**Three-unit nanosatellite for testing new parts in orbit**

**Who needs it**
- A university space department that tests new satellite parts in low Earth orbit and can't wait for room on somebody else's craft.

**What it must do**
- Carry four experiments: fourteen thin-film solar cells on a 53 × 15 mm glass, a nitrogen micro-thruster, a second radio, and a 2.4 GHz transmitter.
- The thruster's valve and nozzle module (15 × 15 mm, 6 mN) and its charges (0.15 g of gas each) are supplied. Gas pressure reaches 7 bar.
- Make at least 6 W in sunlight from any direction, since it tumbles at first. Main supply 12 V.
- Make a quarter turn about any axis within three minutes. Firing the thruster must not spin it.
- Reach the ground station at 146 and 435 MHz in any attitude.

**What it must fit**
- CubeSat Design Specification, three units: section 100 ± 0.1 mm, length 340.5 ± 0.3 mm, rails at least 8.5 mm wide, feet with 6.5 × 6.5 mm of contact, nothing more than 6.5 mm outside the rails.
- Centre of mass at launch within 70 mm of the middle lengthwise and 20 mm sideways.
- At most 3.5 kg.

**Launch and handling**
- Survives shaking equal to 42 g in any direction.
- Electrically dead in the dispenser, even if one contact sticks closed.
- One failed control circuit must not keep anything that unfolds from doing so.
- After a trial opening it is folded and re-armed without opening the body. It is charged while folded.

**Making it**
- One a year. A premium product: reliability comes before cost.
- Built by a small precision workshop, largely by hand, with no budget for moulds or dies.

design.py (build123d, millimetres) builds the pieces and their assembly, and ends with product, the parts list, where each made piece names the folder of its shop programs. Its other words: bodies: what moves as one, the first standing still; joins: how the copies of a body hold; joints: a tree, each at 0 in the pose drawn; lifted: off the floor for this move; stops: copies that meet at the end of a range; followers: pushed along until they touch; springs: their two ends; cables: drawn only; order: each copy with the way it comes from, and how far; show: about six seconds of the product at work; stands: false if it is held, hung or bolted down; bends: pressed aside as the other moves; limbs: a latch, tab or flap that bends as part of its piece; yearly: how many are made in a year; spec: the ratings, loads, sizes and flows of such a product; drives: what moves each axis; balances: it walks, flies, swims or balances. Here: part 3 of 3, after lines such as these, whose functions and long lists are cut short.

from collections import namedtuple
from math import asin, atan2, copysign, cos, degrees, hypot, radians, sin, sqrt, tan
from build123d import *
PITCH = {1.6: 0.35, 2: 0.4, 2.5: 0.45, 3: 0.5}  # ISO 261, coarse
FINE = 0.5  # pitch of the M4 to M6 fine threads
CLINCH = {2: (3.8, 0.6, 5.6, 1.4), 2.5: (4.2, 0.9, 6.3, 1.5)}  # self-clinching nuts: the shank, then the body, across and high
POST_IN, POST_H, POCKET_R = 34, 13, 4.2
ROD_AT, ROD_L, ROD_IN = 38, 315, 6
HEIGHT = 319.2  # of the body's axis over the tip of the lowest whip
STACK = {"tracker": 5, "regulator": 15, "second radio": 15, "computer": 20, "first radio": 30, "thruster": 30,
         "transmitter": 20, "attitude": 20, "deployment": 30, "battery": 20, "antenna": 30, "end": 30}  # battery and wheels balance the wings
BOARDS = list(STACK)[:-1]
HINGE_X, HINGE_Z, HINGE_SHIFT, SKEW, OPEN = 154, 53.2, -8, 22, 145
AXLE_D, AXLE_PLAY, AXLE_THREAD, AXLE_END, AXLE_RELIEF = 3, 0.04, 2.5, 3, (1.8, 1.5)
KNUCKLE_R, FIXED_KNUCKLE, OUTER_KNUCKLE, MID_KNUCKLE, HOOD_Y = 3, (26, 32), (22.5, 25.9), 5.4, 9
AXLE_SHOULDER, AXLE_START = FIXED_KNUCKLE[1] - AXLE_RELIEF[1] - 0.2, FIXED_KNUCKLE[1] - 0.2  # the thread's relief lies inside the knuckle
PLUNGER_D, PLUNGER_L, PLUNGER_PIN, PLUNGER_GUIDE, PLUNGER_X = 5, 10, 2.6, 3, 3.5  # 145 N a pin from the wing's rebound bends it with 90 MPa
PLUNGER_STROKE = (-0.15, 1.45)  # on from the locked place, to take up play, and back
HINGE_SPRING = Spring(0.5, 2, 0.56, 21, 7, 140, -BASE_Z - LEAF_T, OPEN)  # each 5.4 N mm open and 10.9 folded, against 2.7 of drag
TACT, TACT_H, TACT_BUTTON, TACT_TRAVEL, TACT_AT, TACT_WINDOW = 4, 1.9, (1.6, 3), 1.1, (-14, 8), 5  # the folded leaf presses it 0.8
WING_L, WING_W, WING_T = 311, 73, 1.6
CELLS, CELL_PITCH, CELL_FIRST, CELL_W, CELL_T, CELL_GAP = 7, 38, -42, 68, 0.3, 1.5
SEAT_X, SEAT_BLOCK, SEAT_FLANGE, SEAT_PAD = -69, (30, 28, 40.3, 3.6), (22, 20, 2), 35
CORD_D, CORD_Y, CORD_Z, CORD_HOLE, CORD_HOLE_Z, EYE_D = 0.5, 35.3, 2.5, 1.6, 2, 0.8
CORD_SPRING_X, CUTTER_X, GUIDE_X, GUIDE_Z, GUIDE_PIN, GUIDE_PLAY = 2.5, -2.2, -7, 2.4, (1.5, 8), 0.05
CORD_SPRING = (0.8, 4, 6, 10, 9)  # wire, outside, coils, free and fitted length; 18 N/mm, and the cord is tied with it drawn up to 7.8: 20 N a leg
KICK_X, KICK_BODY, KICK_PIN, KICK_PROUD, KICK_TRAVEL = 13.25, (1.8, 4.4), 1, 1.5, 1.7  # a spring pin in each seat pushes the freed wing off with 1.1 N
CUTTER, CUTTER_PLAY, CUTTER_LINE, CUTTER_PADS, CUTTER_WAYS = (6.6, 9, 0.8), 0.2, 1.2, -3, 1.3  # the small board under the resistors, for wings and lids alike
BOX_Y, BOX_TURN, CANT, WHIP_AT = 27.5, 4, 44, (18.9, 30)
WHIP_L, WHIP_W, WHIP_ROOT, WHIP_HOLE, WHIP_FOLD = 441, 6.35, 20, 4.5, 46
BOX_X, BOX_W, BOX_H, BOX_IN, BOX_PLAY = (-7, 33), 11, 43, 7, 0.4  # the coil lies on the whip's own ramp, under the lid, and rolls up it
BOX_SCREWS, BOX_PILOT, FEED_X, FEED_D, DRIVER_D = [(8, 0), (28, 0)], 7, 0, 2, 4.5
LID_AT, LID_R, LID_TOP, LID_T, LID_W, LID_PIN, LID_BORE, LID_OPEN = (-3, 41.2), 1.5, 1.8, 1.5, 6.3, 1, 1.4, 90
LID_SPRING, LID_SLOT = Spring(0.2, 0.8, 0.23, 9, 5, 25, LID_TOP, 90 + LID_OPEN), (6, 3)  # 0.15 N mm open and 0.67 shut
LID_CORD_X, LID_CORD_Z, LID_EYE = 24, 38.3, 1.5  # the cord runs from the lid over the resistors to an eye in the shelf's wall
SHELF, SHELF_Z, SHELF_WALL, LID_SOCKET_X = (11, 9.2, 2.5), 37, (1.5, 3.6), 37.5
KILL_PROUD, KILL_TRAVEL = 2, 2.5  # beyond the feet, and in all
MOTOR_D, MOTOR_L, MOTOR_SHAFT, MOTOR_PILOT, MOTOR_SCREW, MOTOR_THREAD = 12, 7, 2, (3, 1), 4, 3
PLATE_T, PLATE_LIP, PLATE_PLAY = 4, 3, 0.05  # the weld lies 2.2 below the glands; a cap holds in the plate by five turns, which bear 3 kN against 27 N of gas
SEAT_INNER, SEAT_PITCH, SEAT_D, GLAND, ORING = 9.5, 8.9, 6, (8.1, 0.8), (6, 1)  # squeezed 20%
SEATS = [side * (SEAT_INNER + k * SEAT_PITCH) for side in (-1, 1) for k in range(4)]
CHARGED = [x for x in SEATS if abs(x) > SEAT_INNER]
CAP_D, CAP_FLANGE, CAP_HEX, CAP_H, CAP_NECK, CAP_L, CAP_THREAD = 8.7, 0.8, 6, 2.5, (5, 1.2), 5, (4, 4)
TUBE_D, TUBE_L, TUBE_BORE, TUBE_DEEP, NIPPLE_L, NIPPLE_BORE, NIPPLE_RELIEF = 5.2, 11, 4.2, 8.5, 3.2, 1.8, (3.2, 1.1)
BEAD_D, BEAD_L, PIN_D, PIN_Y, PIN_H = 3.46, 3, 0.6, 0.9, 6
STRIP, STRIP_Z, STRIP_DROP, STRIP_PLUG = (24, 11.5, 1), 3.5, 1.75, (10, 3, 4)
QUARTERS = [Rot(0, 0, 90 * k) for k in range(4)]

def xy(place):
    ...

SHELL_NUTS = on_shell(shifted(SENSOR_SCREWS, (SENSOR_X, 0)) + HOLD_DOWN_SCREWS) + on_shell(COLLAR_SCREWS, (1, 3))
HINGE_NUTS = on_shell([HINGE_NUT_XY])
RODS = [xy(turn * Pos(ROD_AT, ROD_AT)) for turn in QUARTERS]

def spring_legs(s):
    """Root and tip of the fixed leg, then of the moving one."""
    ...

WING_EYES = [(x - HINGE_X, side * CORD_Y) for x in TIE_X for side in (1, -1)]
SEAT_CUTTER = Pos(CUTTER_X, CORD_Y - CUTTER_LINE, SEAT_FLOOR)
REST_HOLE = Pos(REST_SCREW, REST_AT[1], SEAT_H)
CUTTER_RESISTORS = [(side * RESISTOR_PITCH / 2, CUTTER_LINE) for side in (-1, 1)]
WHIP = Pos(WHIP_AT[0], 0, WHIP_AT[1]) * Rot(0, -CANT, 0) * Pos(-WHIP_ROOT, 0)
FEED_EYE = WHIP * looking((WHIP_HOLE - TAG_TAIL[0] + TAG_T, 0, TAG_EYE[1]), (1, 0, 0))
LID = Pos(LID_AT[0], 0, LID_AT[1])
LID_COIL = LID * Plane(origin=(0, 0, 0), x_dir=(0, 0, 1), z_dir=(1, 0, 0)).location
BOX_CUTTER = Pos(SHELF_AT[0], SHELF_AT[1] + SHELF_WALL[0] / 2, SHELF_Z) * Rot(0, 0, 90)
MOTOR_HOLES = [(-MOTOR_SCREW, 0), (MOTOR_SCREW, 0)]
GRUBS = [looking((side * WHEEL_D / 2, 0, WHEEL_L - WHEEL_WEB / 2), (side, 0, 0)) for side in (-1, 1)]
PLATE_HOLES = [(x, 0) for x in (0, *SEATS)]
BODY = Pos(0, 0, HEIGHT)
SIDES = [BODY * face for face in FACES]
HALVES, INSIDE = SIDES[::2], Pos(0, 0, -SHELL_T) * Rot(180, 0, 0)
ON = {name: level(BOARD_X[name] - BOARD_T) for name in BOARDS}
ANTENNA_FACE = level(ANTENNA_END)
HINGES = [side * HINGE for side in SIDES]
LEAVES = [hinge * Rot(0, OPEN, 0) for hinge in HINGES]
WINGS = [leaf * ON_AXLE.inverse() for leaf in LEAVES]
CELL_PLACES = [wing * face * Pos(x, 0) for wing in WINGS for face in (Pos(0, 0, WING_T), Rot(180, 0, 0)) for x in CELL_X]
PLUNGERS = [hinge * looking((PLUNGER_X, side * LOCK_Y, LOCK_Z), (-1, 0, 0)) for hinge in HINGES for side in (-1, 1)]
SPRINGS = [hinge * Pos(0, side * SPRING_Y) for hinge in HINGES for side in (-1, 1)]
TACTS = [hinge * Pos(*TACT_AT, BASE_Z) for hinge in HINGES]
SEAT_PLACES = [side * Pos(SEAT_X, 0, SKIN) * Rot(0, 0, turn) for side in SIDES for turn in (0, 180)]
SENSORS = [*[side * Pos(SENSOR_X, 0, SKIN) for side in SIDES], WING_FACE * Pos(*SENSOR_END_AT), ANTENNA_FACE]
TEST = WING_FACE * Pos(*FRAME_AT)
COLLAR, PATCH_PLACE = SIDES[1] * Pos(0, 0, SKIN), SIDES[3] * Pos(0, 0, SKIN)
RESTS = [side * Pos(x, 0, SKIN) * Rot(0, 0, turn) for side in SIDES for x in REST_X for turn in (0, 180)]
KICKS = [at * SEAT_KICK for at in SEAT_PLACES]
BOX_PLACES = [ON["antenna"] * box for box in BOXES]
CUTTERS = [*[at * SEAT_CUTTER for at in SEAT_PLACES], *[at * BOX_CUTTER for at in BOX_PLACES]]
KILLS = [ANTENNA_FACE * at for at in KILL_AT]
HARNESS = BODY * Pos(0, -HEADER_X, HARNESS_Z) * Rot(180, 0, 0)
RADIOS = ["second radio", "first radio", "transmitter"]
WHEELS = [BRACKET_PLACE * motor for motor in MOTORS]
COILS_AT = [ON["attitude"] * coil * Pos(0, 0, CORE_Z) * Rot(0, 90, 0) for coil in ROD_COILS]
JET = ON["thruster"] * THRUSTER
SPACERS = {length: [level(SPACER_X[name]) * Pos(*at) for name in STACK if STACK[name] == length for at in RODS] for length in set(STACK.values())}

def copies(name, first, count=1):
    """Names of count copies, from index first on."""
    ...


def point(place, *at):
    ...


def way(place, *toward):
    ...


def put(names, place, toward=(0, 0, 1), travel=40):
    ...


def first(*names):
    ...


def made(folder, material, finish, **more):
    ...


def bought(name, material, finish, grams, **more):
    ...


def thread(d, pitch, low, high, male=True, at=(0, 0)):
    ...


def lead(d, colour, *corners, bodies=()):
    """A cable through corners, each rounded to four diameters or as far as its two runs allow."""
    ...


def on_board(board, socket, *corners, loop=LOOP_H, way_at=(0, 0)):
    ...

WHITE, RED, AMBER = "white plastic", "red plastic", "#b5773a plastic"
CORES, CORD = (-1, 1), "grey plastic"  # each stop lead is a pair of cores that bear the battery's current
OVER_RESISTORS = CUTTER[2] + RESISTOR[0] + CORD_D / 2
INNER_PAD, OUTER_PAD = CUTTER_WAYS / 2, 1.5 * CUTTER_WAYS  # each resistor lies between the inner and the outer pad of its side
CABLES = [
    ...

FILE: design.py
    *[lead(0.8, WHITE, point(at * FEED_EYE), point(at * FEED_EYE, 0, 0, 1.2), point(at, FEED_X + 2.4, 0, 20.8), point(at, FEED_X, 0, 20.3), point(at, FEED_X, 0, 0)) for at in BOX_PLACES],  # soldered at both ends
    *[lead(0.6, AMBER, *[point(at * BOX_CUTTER, x, y, z) for y, z in ((CUTTER_PADS, CUTTER[2]), (-6, 2), (-8.5, 0), (-8.5, -15))], *on_board("antenna", f"lid {k + 1}", way_at=xy(QUARTERS[k] * Pos(-x / CUTTER_WAYS, 0))))
      for k, at in enumerate(BOX_PLACES) for x in (-OUTER_PAD, -INNER_PAD, INNER_PAD, OUTER_PAD)],  # a pair of cores to each of a lid's resistors
    *[lead(CORD_D, CORD, *[point(at, x, CORD_Y + leg, CORD_Z - 0.1) for x in (CORD_SPRING_X + CORD_SPRING[4], CUTTER_X + CUTTER[0] / 2)], point(at * SEAT_CUTTER, CUTTER_RESISTORS[1][0], CUTTER_LINE + leg, OVER_RESISTORS))
      for at in SEAT_PLACES for leg in (-CORD_D / 2, CORD_D / 2)],  # the wings' polyethylene cords, melted through: the middle stays hitched across the spring's last coil
    *[lead(CORD_D, CORD, point(wing, x, y, WING_T), point(wing, x, y, -1), point(wing, SEAT_X - HINGE_X + copysign(SEAT_BLOCK[0] / 2, x + HINGE_X - SEAT_X), y, -1), bodies=[f"wing {k + 1}"] * 2)
      for k, wing in enumerate(WINGS) for x, y in WING_EYES],  # and each leg stays knotted in its eye, and trails along the wing's margin
    *[lead(CORD_D, CORD, point(at, LID_CORD_X, -BOX_W / 2 - SHELF[1], LID_CORD_Z), point(at * BOX_CUTTER, -CUTTER[0] / 2 - 0.5, CUTTER_LINE, LID_CORD_Z - SHELF_Z + 0.3), point(at * BOX_CUTTER, *CUTTER_RESISTORS[0], OVER_RESISTORS))
      for at in BOX_PLACES],  # those of the lids
]

ALUMINIUM, BRONZE, TITANIUM = "aluminium 6061-T6", "phosphor bronze", "titanium grade 2"
GOLD, GREEN, PALE, STEEL = "#c2924a anodised aluminium", "#1f5f52 plastic", "#e6e4e2 anodised aluminium", "stainless steel"
BOARD_PIECES = {**{name: f"{name.capitalize()} board-1" for name in BOARDS}, "second radio": "Transceiver board-1", "first radio": "Transceiver board-2", "transmitter": "S-band board-1"}
CASES = copies("Side sensor case", 0, 4) + copies("End sensor case", 0, 2)
MOTOR = "flat brushless motor 12 mm, 4 V 0.2 A, 0.2 mN m, with ball bearings, Hall sensors and vacuum grease"

PLUNGER = "light indexing plunger M5 x 0.5 x 10, hardened pin 2.6 with a 7 degree cone, stroke 1.6, slot, 0.5 to 1 N, side load 400 N"
SOLAR_CELL = "triple-junction solar cell assembly 68 x 36.5, 2.3 V 0.4 A, with cover glass, bypass diode and welded interconnector of looped silvered Kovar foil"
KICK_NAME = "spring-loaded pin, barrel 1.8 x 4.4, plunger 1, travel 1.7, 0.5 to 1.2 N"
TACT_NAME, KILL_NAME = "detector switch 4 x 4 x 3, travel 1.1, operates at 0.4, 12 V 50 mA", "plunger switch 5 x 7 with side leads, normally closed, travel 2.5, opens at 1, 30 V 3 A"
UP, DOWN = (0, 0, 1), (0, 0, -1)


def cutter_steps(k):
    return [{"group": f"cutter {k + 1}", "steps": [first(f"Cutter board-{k + 1}"), put(copies("Melt resistor", 2 * k, 2), CUTTERS[k], travel=10)]}, put([f"@cutter {k + 1}"], CUTTERS[k], travel=15)]


def seat_steps(k):
    at = SEAT_PLACES[k]
    return [{"group": f"seat {k + 1}", "steps": [first(f"Wing seat-{k + 1}"), put(copies("Cord pin", k), at, (0, 1, 0), 15), put(copies("Cord spring", k), at, travel=15),
                                                  put([f"Kick-off barrel-{k + 1}", f"Kick-off pin-{k + 1}"], at, travel=15), *cutter_steps(k)]},
            put([f"@seat {k + 1}"], at), put(copies("Seat screw", 2 * k, 2), at)]


def rest_steps(k):
    at = RESTS[k]
    return [{"group": f"rest {k + 1}", "steps": [first(f"Wing rest-{k + 1}"), put(copies("Rest pin", k), at, (0, 1, 0), 15)]}, put([f"@rest {k + 1}"], at), put(copies("Rest screw", k), at)]


def board_steps(name):
    """A board is fitted out on the bench."""
    on, k = ON[name], BOARDS.index(name)
    steps = [first(BOARD_PIECES[name]), put(copies("Bus socket", k), on)]
    if name in RADIOS:
        r = RADIOS.index(name)
        steps += [put(copies("Radio shield", r), on), put(copies("Shield screw", 4 * r, 4), on, DOWN)]
    if name == "battery":
        steps += [{"group": "pack", "steps": [first("Cell cradle-1"), put(copies("Battery cell", 0, 4), on), put(["Cell cradle-2"], on, DOWN),
                                              put(copies("Battery strap", 0, 2), on, (0, -1, 0)), put(copies("Battery strap", 2, 2), on, (0, 1, 0))]},
                  put(["@pack"], on), put(copies("Cell cradle", 2, 2), on), put(copies("Cradle screw", 0, 4), on, DOWN), put(copies("Cradle nut", 0, 4), on)]
    if name == "attitude":
        motors = [{"group": f"wheel {j + 1}", "steps": [first(f"Motor stator-{j + 1}", f"Motor rotor-{j + 1}"), put(copies("Flywheel", j), at),
                   *[put(copies("Wheel set screw", 2 * j + g), at * GRUBS[g], travel=12) for g in (0, 1)]]} for j, at in enumerate(WHEELS)]
        wheels = [step for j, screws in enumerate((copies("Motor screw", 0, 2), copies("Motor screw", 2, 2), copies("Short motor screw", 0, 2)))
                  for step in (put([f"@wheel {j + 1}"], WHEELS[j]), put(screws, WHEELS[j], DOWN))]
        coils = [{"group": f"rod coil {j + 1}", "steps": [first(f"Coil core-{j + 1}"), {"put": copies("Rod winding", j), "in_place": "wound"},
                  put(copies("Coil saddle", 2 * j), at, DOWN), put(copies("Coil saddle", 2 * j + 1), at)]} for j, at in enumerate(COILS_AT)]
        steps += [*motors, {"group": "wheels", "steps": [first("Wheel bracket-1"), *wheels]}, *coils,
                  {"group": "air coil", "steps": [first("Coil former-1"), {"put": ["Air winding-1"], "in_place": "wound"}]},
                  put(["@wheels"], on), put(copies("Bracket screw", 0, 3), on, DOWN), put(["@rod coil 1"], on), put(["@rod coil 2"], on),
                  put(copies("Saddle screw", 0, 4), on, DOWN), put(["@air coil"], on, DOWN), put(copies("Former screw", 0, 2), on)]
    if name == "thruster":
        inserts = [*copies("Igniter feedthrough", 0, 6), "Pressure sensor-1"]
        caps = [{"group": f"cap {j + 1}", "steps": [first(f"Generator cap-{j + 1}"), put([insert], JET), put(copies("O-ring", 1 + SEATS.index((*CHARGED, SEAT_INNER)[j])), JET, DOWN),
                 *([put(copies("Generator tube", j), JET, DOWN), put(copies("Gas charge", j), JET, DOWN)] if j < len(CHARGED) else [])]} for j, insert in enumerate(inserts)]
        steps += [*caps, {"group": "tank", "steps": [first("Plenum-1"), put(["Closing plate-1"], JET), *[put([f"@cap {j + 1}"], JET) for j in range(len(caps))],
                                                     put(["O-ring-1", f"O-ring-{2 + SEATS.index(-SEAT_INNER)}"], JET), put(["Relief valve-1"], JET), put(["Valve and nozzle-1"], JET)]},
                  put(["@tank"], on), put(copies("Plenum screw", 0, 2) + copies("Ear screw", 0, 2), on, DOWN),
                  {"put": copies("Igniter strip", 0, 2), "path": [way(JET, 0, 0, PIN_H - STRIP_Z + 1), way(on, 0, 0, 30)]}, put(copies("Strip connector", 0, 2), JET)]
    if name == "antenna":
        for j, at in enumerate(BOX_PLACES):
            steps += [{"group": f"whip {j + 1}", "steps": [first(f"Whip-{j + 1}"), put(copies("Whip tag", j), at * WHIP, travel=10)]},
                      {"group": f"antenna {j + 1}", "steps": [first(f"Antenna box-{j + 1}"), put([f"@whip {j + 1}"], at * WHIP, (1, 0, 0), 50), put(copies("Whip screw", j), at * WHIP),
                                                              put(copies("Lid spring", j), at), put(copies("Antenna lid", j), at), put(copies("Lid pin", j), at, (0, 1, 0)),
                                                              *cutter_steps(len(SEAT_PLACES) + j)]},
                      put([f"@antenna {j + 1}"], on, travel=50), put(copies("Box screw", 2 * j, 2), on, DOWN)]
    return steps


def stack_steps():
    steps, used = [], dict.fromkeys(SPACERS, 0)
    for name, length in STACK.items():
        steps.append(put(copies(f"Spacer {length}", used[length], 4), ANTENNA_FACE, travel=ROD_L))
        used[length] += 4
        if name == "thruster":
            steps.append(put(["Stack support-1"], ANTENNA_FACE, travel=ROD_L))
        if name in BOARDS:
            steps += [{"group": name, "steps": board_steps(name)}, put([f"@{name}"], ANTENNA_FACE, travel=ROD_L)]
    return steps


def sensor_steps(k):
    at = SENSORS[k]
    return [{"group": f"sun board {k + 1}", "steps": [first(f"Sensor board-{k + 1}"), put(copies("Quadrant diode", k), at)]},
            {"group": f"sun sensor {k + 1}", "steps": [first(CASES[k]), put(copies("Sensor window", k), at), put([f"@sun board {k + 1}"], at, DOWN)]},
            put([f"@sun sensor {k + 1}"], at), put(copies("Side sensor screw" if k < 4 else "End sensor screw", 2 * (k % 4), 2), at)]


INSERTS = {"Shell nut": SHELL_NUTS, "Hinge nut": HINGE_NUTS}


def shell_steps(j):
    """A half takes its nuts from inside, and is slid over the stack."""
    inserts = [put(copies(name, j * len(places) + k), HALVES[j] * at, DOWN, 8) for name, places in INSERTS.items() for k, at in enumerate(places)]
    return [{"group": f"half {j + 1}", "steps": [first(f"Shell half-{j + 1}"), *inserts]}, put([f"@half {j + 1}"], HALVES[j], travel=60)]


def wing_steps(k):
    """Wing and hinge are joined on the bench. The leads are plugged through the shell's window, and the leaf is screwed down over it."""
    hinge, wing = HINGES[k], WINGS[k]
    faces = [put([f"Solar cell-{2 * CELLS * k + j + 1}", f"Cell link-{2 * CELLS * k + j + 1}"], wing, UP if j < CELLS else DOWN, 10) for j in range(2 * CELLS)]
    return [{"group": f"hinge {k + 1}", "steps": [first(f"Body leaf-{k + 1}"), put(copies("Wing leaf", k), hinge), put(copies("Hinge spring", 2 * k, 2), hinge, (-0.3, 0, 1)),
                                                  put(copies("Axle", k), hinge, (0, 1, 0), 80), *[put(copies("Axle nut", 2 * k + j), hinge, (0, side, 0)) for j, side in enumerate((1, -1))],
                                                  *[put([f"Lock plunger-{j}", f"Lock pin-{j}"], hinge, (1, 0, 0), 20) for j in (2 * k + 1, 2 * k + 2)]]},
            {"group": f"panel {k + 1}", "steps": [first(f"Wing board-{k + 1}"), *faces]},
            {"group": f"wing {k + 1}", "steps": [first(f"@hinge {k + 1}"), put([f"@panel {k + 1}"], LEAVES[k], (-1, 0, 0)), put(copies("Wing screw", 2 * k, 2), wing, travel=6)]},
            put([f"Wing switch-{k + 1}", f"Wing switch button-{k + 1}"], hinge), put([f"@wing {k + 1}"], hinge), put([f"Long leaf screw-{k + 1}", f"Leaf screw-{k + 1}"], hinge)]


def sprung(copy, s, at, body):
    return {"copy": copy, "from": ["body", point(at, *spring_legs(s)[1])], "to": [body, point(at, *spring_legs(s)[3])]}


def every(name, value):
    return {f"{name} {k + 1}": value for k in range(4)}


product = {
    "name": "Three-unit nanosatellite",
    "yearly": 1,
    "pieces": {
        "Wing panel": made("wing_panel", ALUMINIUM, "#d9770f anodised aluminium", threads=[thread(3, PITCH[3], -POST_H, ROD_IN - POST_H, False, at) for at in RODS]),
        "Antenna panel": made("antenna_panel", ALUMINIUM, "#b9b6b4 anodised aluminium"),
        "Shell half": made("shell_half", "aluminium 5052-H32", GOLD),
        "Rail": made("rail", ALUMINIUM, "#a39c98 anodised aluminium"),
        "Stack support": made("stack_support", ALUMINIUM, "aluminium"),
        **{name: made(name.lower().replace(" ", "_").replace("-", "_"), "FR4", GREEN) for name in
           [*dict.fromkeys(n[:-2] for n in BOARD_PIECES.values()), "Wing board", "Sensor board", "Test cell board", "Igniter strip", "Patch antenna", "Cutter board"]},
        "Harness": made("harness", "FR4", "#c9821e plastic"),
        "Radio shield": made("radio_shield", ALUMINIUM, "aluminium"),
        "Cell cradle": made("cell_cradle", ALUMINIUM, "aluminium"),
        "Battery strap": made("battery_strap", "stainless steel 304", STEEL),
        "Wheel bracket": made("wheel_bracket", ALUMINIUM, "aluminium"),
        "Flywheel": made("flywheel", BRONZE, "bronze"),
        "Coil core": made("coil_core", "stainless steel 430", STEEL),
        "Coil saddle": made("coil_saddle", ALUMINIUM, "aluminium"),
        "Coil former": made("coil_former", ALUMINIUM, "aluminium"),
        "Plenum": made("plenum", TITANIUM, "titanium"),
        "Closing plate": made("closing_plate", TITANIUM, "titanium", threads=[thread(SEAT_D, FINE, -PLATE_T, -GLAND[1], False, at) for at in PLATE_HOLES]),
        "Generator cap": made("generator_cap", TITANIUM, "titanium", threads=[thread(SEAT_D, FINE, -CAP_L, -CAP_NECK[1]), thread(CAP_THREAD[0], FINE, -CAP_L, CAP_THREAD[1] - CAP_L, False)]),
        "Generator tube": made("generator_tube", TITANIUM, "titanium", threads=[thread(CAP_THREAD[0], FINE, NIPPLE_RELIEF[1], NIPPLE_L)]),
        "Nozzle collar": made("nozzle_collar", ALUMINIUM, "aluminium"),
        "Antenna box": made("antenna_box", "PA12", "white plastic"),
        "Antenna lid": made("antenna_lid", "PA12", "white plastic"),
        "Whip": made("whip", "spring steel", "#6f7272 paint", flexible=True),
        "Side sensor case": made("sensor_case", ALUMINIUM, GOLD),
        "End sensor case": made("sensor_case", ALUMINIUM, PALE),
        "Test cell frame": made("test_cell_frame", ALUMINIUM, PALE),
        "Wing seat": made("wing_seat", ALUMINIUM, "#a8803f anodised aluminium"),
        "Wing rest": made("wing_rest", ALUMINIUM, GOLD),
        "Cord spring": made("cord_spring", "stainless steel 304", STEEL),
        "Body leaf": made("body_leaf", BRONZE, "#cfa550 bronze"),
        "Wing leaf": made("wing_leaf", BRONZE, "nickel"),
        "Axle": made("axle", "stainless steel 303", STEEL, threads=[thread(AXLE_THREAD, PITCH[AXLE_THREAD], side * AXLE_START, side * (FIXED_KNUCKLE[1] + AXLE_END)) for side in (-1, 1)]),
        "Hinge spring": made("hinge_spring", "stainless spring steel 301", STEEL, flexible=True),
        "Lid spring": made("lid_spring", "stainless spring steel 301", STEEL, flexible=True),
        "Quadrant diode": bought("quadrant photodiode S5980, 5 x 5 active, in a ceramic chip carrier", "ceramic", "black plastic", 0.3),
        "Solar cell": bought(SOLAR_CELL, "glass", "#0e0d18 plastic", 2.9),
        "Cell link": bought(SOLAR_CELL, "Kovar steel", "#8f9bb3 silver", 0.03),
        "Test cells": bought("glass slide with 14 amorphous silicon solar cells, 0.7 V 3 mA each", "glass", "#2a1428 plastic", 2.2),
        "Sensor window": bought("dark filter glass 8 x 8 x 0.5", "glass", "#15151a plastic", 0.1),
        "Battery cell": bought("lithium-ion cell 18650 in a nickel-plated steel can, 3.7 V 2.6 Ah", "steel DC01", "#3c9a5a paint", 46),
        "Motor stator": bought(MOTOR, "steel", "steel", 3, threads=[thread(1.6, PITCH[1.6], 0, MOTOR_THREAD, False, at) for at in MOTOR_HOLES]),
        "Motor rotor": bought(MOTOR, "steel", "steel", 1.3),
        "Rod winding": bought("enamelled copper wire 0.2 mm, 2700 turns, 37 ohm", "copper", "copper", 20),
        "Air winding": bought("enamelled copper wire 0.18 mm, 260 turns, 39 ohm", "copper", "copper", 13),
        "Gas charge": bought("solid nitrogen generator grain, 0.15 g of gas, with 14 ohm igniter and filters", "ceramic", "grey plastic", 0.4),
        "Igniter feedthrough": bought("glass-to-metal feedthrough, two titanium pins", "titanium", "#20308a plastic", 0.1),
        "Pressure sensor": bought("pressure sensor 0 to 7 bar, 3.3 V, on a four-pin glass feedthrough", "titanium", "#20308a plastic", 0.3),
        "Valve and nozzle": bought("micromachined piezo valve and nozzle module 15 x 15, 12 V, 6 mN, M6 x 0.5, with swivel head", "titanium", "#55697a paint", 9.6,
                                   threads=[thread(SEAT_D, FINE, -CAP_L, -CAP_NECK[1])]),  # the head is aimed at the centre of mass as measured, and staked with epoxy
        "Relief valve": bought("miniature relief valve M6 x 0.5, opens at 6.5 bar, passes 0.5 g/s at 7", "titanium", "titanium", 1.5, threads=[thread(SEAT_D, FINE, -CAP_L, -CAP_NECK[1])]),
        "Melt resistor": bought("metal film resistor MELF 0204, 150 ohm", "ceramic", "#7fa8c8 paint", 0.02),  # a hot knife, overloaded on purpose: 1 W takes it past 150 C in 3 s
        "Patch socket": bought("coaxial socket U.FL, 50 ohm", "brass", "gold", 0.02),
        "Strip connector": bought("right-angle board connector, 4 ways at 2.5 mm, 3 A", "PA6", "black plastic", 0.4),
        "Bus socket": bought("keyed right-angle socket, 2 x 10 ways at 2 mm, 3 A a way", "PA6", "black plastic", 2),
        "Bus plug": bought("keyed plug, 2 x 10 ways at 2 mm, 3 A a way, floating 0.6 each way", "PA6", "black plastic", 1.6),
        "Lock plunger": bought(PLUNGER, "stainless steel", STEEL, 1, threads=[thread(PLUNGER_D, FINE, -PLUNGER_L, 0)]),
        "Lock pin": bought(PLUNGER, "hardened steel", "hardened steel", 0.25),
        "Kick-off barrel": bought(KICK_NAME, "brass", "gold", 0.05),
        "Kick-off pin": bought(KICK_NAME, "brass", "gold", 0.02),
        "Whip tag": bought("solder tag M2, tinned brass 0.3, with a bent ear", "brass", "tin", 0.07),
        "Wing switch": bought(TACT_NAME, "PA6", STEEL, 0.08),
        "Wing switch button": bought(TACT_NAME, "brass", "brass", 0.02),
        "Dispenser switch": bought(KILL_NAME, "stainless steel", STEEL, 0.8),
        "Dispenser plunger": bought(KILL_NAME, "stainless steel", STEEL, 0.25),
        "Safety pin socket": bought("jack socket 3.5 mm, side entry, with two break contacts, 30 V 3 A", "PA6", "black plastic", 1.5),
        "Service socket": bought("keyed socket, side entry, 8 ways, 30 V 1 A", "PA6", "black plastic", 1.5),
        "Shell nut": bought("self-clinching nut M2 for thin sheet, knurled shank for a 3.8 hole", "stainless steel", STEEL, 0.27, threads=[thread(2, PITCH[2], -CLINCH[2][1], CLINCH[2][3], False)]),
        "Panel bush": bought("flanged nylon cable bush for a 6 hole, 2 long", "PA6", WHITE, 0.07),
        **{f"Spacer {n}": bought(f"aluminium round spacer M3 x {n}, plain, outside 6", "aluminium", "plain aluminium", round(0.055 * n, 2)) for n in SPACERS},
        "O-ring": {"bought": f"ORING {ORING[0]}x{ORING[1]}", "material": "rubber FKM"},
        **{name: {"bought": size, "finish": STEEL} for name, size in {  # screws and nuts are set in locking compound; the axle's nuts only finger-tight
            "Stack rod": f"ROD M3x{ROD_L}", "Stack nut": "ISO4032 M3", "Axle nut": "ISO4032 M2.5", "Cradle nut": "ISO4032 M2.5", "Lid pin": "ISO2338 1x10",
            "Hinge nut": "CLINCH M2.5", "Cord pin": "ISO2338 1.5x8", "Rest pin": "ISO2338 1.5x8", "Rest screw": "ISO10642 M2x8", "Ear screw": "ISO4762 M2x5",
            "Socket screw": "ISO4762 M2x4", "Leaf screw": "ISO10642 M2.5x5", "Long leaf screw": "ISO10642 M2.5x8",
            "Rail screw": "ISO10642 M2x6", "Side sensor screw": "ISO10642 M2x6", "End sensor screw": "ISO10642 M2x5", "Seat screw": "ISO10642 M2x5", "Collar screw": "ISO10642 M2x6",
            "Wing screw": "ISO7380 M2.5x4", "Shield screw": "ISO4762 M2x5", "Saddle screw": "ISO4762 M2x6", "Former screw": "ISO4762 M2x6", "Frame screw": "ISO4762 M2x6",
            "Patch screw": "ISO10642 M2x5", "Cradle screw": "ISO4762 M2.5x30", "Bracket screw": "ISO4762 M2.5x5", "Plenum screw": "ISO4762 M2.5x6",
            "Motor screw": "ISO4762 M1.6x5", "Short motor screw": "ISO4762 M1.6x3", "Wheel set screw": "ISO4026 M1.6x4",
            "Box screw": "TAPPING 2.2x6.5", "Whip screw": "TAPPING 2.2x6.5"}.items()},
    },
    "bodies": {
        "body": ["Wing panel-1"],
        **{f"wing {k + 1}": [*copies("Wing leaf", k), *copies("Wing board", k), *copies("Wing screw", 2 * k, 2),
                             *copies("Solar cell", 2 * CELLS * k, 2 * CELLS), *copies("Cell link", 2 * CELLS * k, 2 * CELLS)] for k in range(4)},
        **{f"wheel {axis}": [*copies("Motor rotor", k), *copies("Flywheel", k), *copies("Wheel set screw", 2 * k, 2)] for k, axis in enumerate("yzx")},
        **{f"lid {k + 1}": copies("Antenna lid", k) for k in range(4)},
        **{f"lock {k + 1}": copies("Lock pin", k) for k in range(8)},
        **{f"kick {k + 1}": copies("Kick-off pin", k) for k in range(8)},
        **{f"wing switch {k + 1}": copies("Wing switch button", k) for k in range(4)},
        **{f"dispenser switch {k + 1}": copies("Dispenser plunger", k) for k in range(2)},
    },
    "joins": [
        *[[f"{name}-{k + 1}", f"Shell half-{k // len(places) + 1}", "press"] for name, places in INSERTS.items() for k in range(2 * len(places))],
        ["Panel bush-1", "Wing panel-1", "glue"], *[[name, "Antenna panel-1", "glue"] for name in (*copies("Panel bush", 1, 4), *copies("Dispenser switch", 0, 2))],
        *[[f"Solar cell-{k + 1}", f"Wing board-{k // (2 * CELLS) + 1}", "glue"] for k in range(len(CELL_PLACES))],  # silicone, conductive at the back contact
        *[[f"Cell link-{k + 1}", f"Wing board-{k // (2 * CELLS) + 1}", "solder"] for k in range(len(CELL_PLACES))],
        *[[f"Bus socket-{k + 1}", BOARD_PIECES[name], "solder"] for k, name in enumerate(BOARDS)],
        *[[f"Bus plug-{k + 1}", other, how] for k in range(len(BOARDS)) for other, how in (("Harness-1", "solder"), (f"Bus socket-{k + 1}", "press"))],  # the contacts' springs grip
        *[[f"{name}-{k + 1}", case, "glue"] for k, case in enumerate(CASES) for name in ("Sensor window", "Sensor board")],
        *[[f"Quadrant diode-{k}", f"Sensor board-{k}", "solder"] for k in range(1, 7)],
        ["Patch socket-1", "Patch antenna-1", "solder"], ["Test cells-1", "Test cell board-1", "glue"], ["Test cell board-1", "Test cell frame-1", "glue"],
        *[[f"Battery strap-{k // 2 + 1}", f"Battery cell-{k % 4 + 1}", "weld"] for k in range(8)],  # resistance spots, so the cells need no contact springs
        *[[f"Battery cell-{k}", f"Cell cradle-{j}", "glue"] for k in range(1, 5) for j in (1, 2)],
        *[[f"Coil saddle-{k + 1}", f"Coil core-{k // 2 + 1}", "glue"] for k in range(4)],
        *[[f"Rod winding-{k}", f"Coil core-{k}", "tie"] for k in (1, 2)], ["Air winding-1", "Coil former-1", "tie"],  # wound on, then potted
        ["Closing plate-1", "Plenum-1", "weld"],  # laser, all round
        *[[f"Gas charge-{k}", f"Generator tube-{k}", "glue"] for k in range(1, 7)],  # packed between its filters
        *[[f"Igniter feedthrough-{k}", f"Generator cap-{k}", "glue"] for k in range(1, 7)], ["Pressure sensor-1", "Generator cap-7", "glue"],  # the glass is fused in
        *[[f"Strip connector-{k}", other, "solder"] for k in (1, 2) for other in (f"Igniter strip-{k}", "Thruster board-1")],
        *[[f"Melt resistor-{k + 1}", f"Cutter board-{k // 2 + 1}", "solder"] for k in range(2 * len(CUTTERS))],
        *[[f"Cutter board-{k + 1}", holder, "glue"] for k, holder in enumerate((*copies("Wing seat", 0, 8), *copies("Antenna box", 0, 4)))],
        *[[f"{name}-{k}", f"Wing seat-{k}", "glue"] for k in range(1, 9) for name in ("Cord pin", "Kick-off barrel")],
        *[[f"Wing rest-{k + 1}", other, "glue"] for k, at in enumerate(RESTS)
          for other in (f"Rest pin-{k + 1}", f"Shell half-{1 + ((at * REST_HOLE).position.Z < HEIGHT)}")],  # the screw bears the tie, and the glue keeps the rest from turning
        *[[f"Whip tag-{k}", f"Whip-{k}", "solder"] for k in range(1, 5)],
        *[[f"Lid pin-{k}", f"Antenna box-{k}", "glue"] for k in range(1, 5)],
        *[[f"Wing switch-{k + 1}", f"Shell half-{half}", "glue"] for k, half in enumerate((1, 1, 2, 2))],
    ],
    "joints": [
        *[{"name": f"wing {k + 1}", "type": "hinge", "on": "body", "moves": f"wing {k + 1}", "at": point(at), "axis": way(at, 0, 1, 0), "range": [-OPEN, 0], "lifted": True}
          for k, at in enumerate(HINGES)],  # they open weightless, in orbit; to fold one by hand, its two plungers are backed out first
        *[{"name": f"wheel {axis}", "type": "hinge", "on": "body", "moves": f"wheel {axis}", "at": point(at, 0, 0, MOTOR_L / 2), "axis": way(at, *UP)} for axis, at in zip("yzx", WHEELS)],
        *[{"name": f"lid {k + 1}", "type": "hinge", "on": "body", "moves": f"lid {k + 1}", "at": point(at * LID), "axis": way(at, 0, -1, 0), "range": [-LID_OPEN, 0]}
          for k, at in enumerate(BOX_PLACES)],
        *[{"name": f"lock {k + 1}", "type": "slide", "on": "body", "moves": f"lock {k + 1}", "at": point(at), "axis": way(at, *DOWN), "range": list(PLUNGER_STROKE)} for k, at in enumerate(PLUNGERS)],
        *[{"name": f"kick {k + 1}", "type": "slide", "on": "body", "moves": f"kick {k + 1}", "at": point(at, 0, 0, KICK_BODY[1]), "axis": way(at, *DOWN), "range": [0, KICK_TRAVEL]} for k, at in enumerate(KICKS)],
        *[{"name": f"wing switch {k + 1}", "type": "slide", "on": "body", "moves": f"wing switch {k + 1}", "at": point(at, 0, 0, TACT_H), "axis": way(at, *DOWN), "range": [0, TACT_TRAVEL]}
          for k, at in enumerate(TACTS)],
        *[{"name": f"dispenser switch {k + 1}", "type": "slide", "on": "body", "moves": f"dispenser switch {k + 1}", "at": point(at), "axis": way(at, *DOWN), "range": [0, KILL_TRAVEL]}
          for k, at in enumerate(KILLS)],
    ],
    "stops": [stop for k in range(4) for stop in (
        {"joint": f"wing {k + 1}", "at": 0, "between": [f"Wing leaf-{k + 1}", f"Body leaf-{k + 1}"]},
        {"joint": f"wing {k + 1}", "at": -OPEN, "between": [f"Wing board-{k + 1}", f"Wing seat-{2 * k + 1}"]},
        *[{"joint": f"lid {k + 1}", "at": at, "between": [f"Antenna lid-{k + 1}", f"Antenna box-{k + 1}"]} for at in (0, -LID_OPEN)])],
    "followers": [*[{"joint": f"lock {k + 1}", "between": [f"Lock pin-{k + 1}", f"Wing leaf-{k // 2 + 1}"], "toward": -1} for k in range(8)],
                  *[{"joint": f"kick {k + 1}", "between": [f"Kick-off pin-{k + 1}", f"Wing board-{k // 2 + 1}"], "toward": -1} for k in range(8)],
                  *[{"joint": f"wing switch {k}", "between": [f"Wing switch button-{k}", f"Wing leaf-{k}"], "toward": -1} for k in range(1, 5)]],
    "springs": [*[sprung(f"Hinge spring-{k + 1}", HINGE_SPRING, at, f"wing {k // 2 + 1}") for k, at in enumerate(SPRINGS)],
                *[sprung(f"Lid spring-{k + 1}", LID_SPRING, at * LID_COIL, f"lid {k + 1}") for k, at in enumerate(BOX_PLACES)]],
    "limbs": [{"name": f"whip {k + 1}", "of": f"Whip-{k + 1}", "box": [[WHIP_FOLD, -WHIP_W, -1], [WHIP_L + 1, WHIP_W, 1]], "at": point(at * WHIP, WHIP_FOLD, 0, 0),
               "axis": way(at * WHIP, 0, -1, 0), "range": [0, 90 - CANT]} for k, at in enumerate(BOX_PLACES)],
    "bends": [[f"Whip-{k}", f"Antenna lid-{k}"] for k in range(1, 5)],  # the shut lid holds the coil down
    "drives": [{"joint": f"wheel {axis}", "by": [f"Motor stator-{k + 1}", f"Motor rotor-{k + 1}"], "rated": 0.0001, "peak": 0.0002, "speed": 150000} for k, axis in enumerate("yzx")],
    # Rails. Wings: two strings of seven cells each, 16 V 0.4 A a string, by its own lead to its own tracker; the four trackers feed the charge line at 8.1 V, 1.8 A at most.
    #   Battery: two by two cells, 7.4 V, 3 A fuse. They take charge only between 0 and 45 C, by a cut-out in their own branch, and have a 1 W heater.
    #   Battery's line: fed by the charge line and the cells alike, so the wings run loads and heater while the cells are cut off; through the stop circuit and the harness to the regulator.
    #   Bus: 12 V 1.2 A from the regulator, along the harness with the two-wire data bus. Each fused circuit makes its own 3.3 V, 0.3 A at most, and joins the data bus by a buffer.
    #   Attitude board: 5 V 1.5 A from the bus, for the wheels and the coils; a 6.2 V Zener diode takes what braking wheels return. Ground is bonded to the shields, and through the spacers and rods to the frame.
    # Wheel motors, 0.2 A at the peak: a three-phase bridge each on the attitude board; one eight-way lead each carries the phases and the Hall sensors. No brakes, no fans.
    # Rod coils and air coil, 0.14 A, pulsed down to 0.06 A m2: an H-bridge each on the attitude board, by their own two leads.
    # Magnetometers: two on the computer board, 127 mm from the rod coils; read with the coils off, after a fading pulse train has cleared the cores.
    # Sun sensors: four-way leads, five to the antenna board and the wing end's to the regulator board. Test cells: four-way lead to the regulator board.
    # Wing switches: two-way leads to inputs on the tracker board.
    # Melt resistors, 1 W each for 5 s: a wing's main and spare circuit on the deployment board each heat one resistor in both seats.
    #   A lid's main and spare circuit on the antenna board each heat one of its two resistors, by two cores of their own.
    # Igniters, 0.86 A, and valve: transistors on the thruster board, by the strips and the valve's lead; the pressure sensor's lead ends there too. The computer arms the igniters.
    # Radios: coaxial leads to the antenna board's change-over switch, and to the patch.
    # Stop circuit: the safety pin and both dispenser switches lie in series in the battery's line, behind all sources, and any of them cuts all drives. The pin also breaks the charge line.
    # Service socket: eight-way lead to the battery board, to measure the cells and charge them through the cut-out (0.5 A), and to load software while the satellite is stowed.
    #   Its feed, 8.4 V behind a 0.2 A fuse, reaches only the two computers: resistors, igniters, wheels and radios stay dead.
    "cables": CABLES,
    "order": [
        {"group": "experiment", "steps": [first("Test cell board-1"), put(["Test cells-1"], TEST), put(["Test cell frame-1"], TEST)]},
        first("Wing panel-1"), put(["@experiment"], TEST), put(copies("Frame screw", 0, 4), TEST, DOWN), put(["Panel bush-1"], TEST, DOWN), *sensor_steps(4),
        put(copies("Stack rod", 0, 4), ANTENNA_FACE), *stack_steps(),
        {"group": "harness", "steps": [first("Harness-1"), put(copies("Bus plug", 0, len(BOARDS)), HARNESS)]}, put(["@harness"], BODY),
        {"group": "antenna end", "steps": [first("Antenna panel-1"), put(copies("Panel bush", 1, 4), ANTENNA_FACE, DOWN), *[put([f"Dispenser switch-{k}", f"Dispenser plunger-{k}"], ANTENNA_FACE) for k in (1, 2)],
                                           put(["Safety pin socket-1", "Service socket-1"], ANTENNA_FACE), put(copies("Socket screw", 0, 4), ANTENNA_FACE), *sensor_steps(5)]},  # their leads get their plugs once threaded
        put(["@antenna end"], ANTENNA_FACE), put(copies("Stack nut", 0, 4), ANTENNA_FACE),
        *shell_steps(0), *shell_steps(1),
        *[step for k, side in enumerate(SIDES) for step in (put(copies("Rail", k), side, (0, 1, 1)), put(copies("Rail screw", 6 * k, 3), side), put(copies("Rail screw", 6 * k + 3, 3), side, (0, 1, 0)))],
        put(["Nozzle collar-1"], COLLAR), put(copies("Collar screw", 0, 2), COLLAR),
        {"group": "patch", "steps": [first("Patch antenna-1"), put(["Patch socket-1"], PATCH_PLACE, DOWN)]}, put(["@patch"], PATCH_PLACE), put(copies("Patch screw", 0, 2), PATCH_PLACE),
        *[step for k in range(4) for step in (*sensor_steps(k), *seat_steps(2 * k + 1), *seat_steps(2 * k), *[step for j in range(4) for step in rest_steps(4 * k + j)], *wing_steps(k))],
    ],
    "show": [
        {"move": {**every("wing", -OPEN), **every("lid", -LID_OPEN), "dispenser switch 1": KILL_PROUD, "dispenser switch 2": KILL_PROUD}, "seconds": 1.5},
        {"move": {"dispenser switch 1": 0, "dispenser switch 2": 0}, "seconds": 0.4},
        {"move": every("wing", 0), "seconds": 1},
        {"move": {**every("lid", 0), **every("whip", 90 - CANT)}, "seconds": 0.5},
        {"move": every("whip", 0), "seconds": 0.6},
        {"move": {"wheel x": 1440, "wheel y": -1080, "wheel z": 720}, "seconds": 2, "steady": True},
    ],
    "stands": False,
    "balances": True,  # it flies
    "spec": {"grams": 3000, "volts": 12,
             "loads": [{"in": "Plenum-1", "bar": 7}, {"joint": "wing 1", "newtons": 2.6}]},  # the sensor's full scale; at its tip, the blow with which a wing meets its stop
}
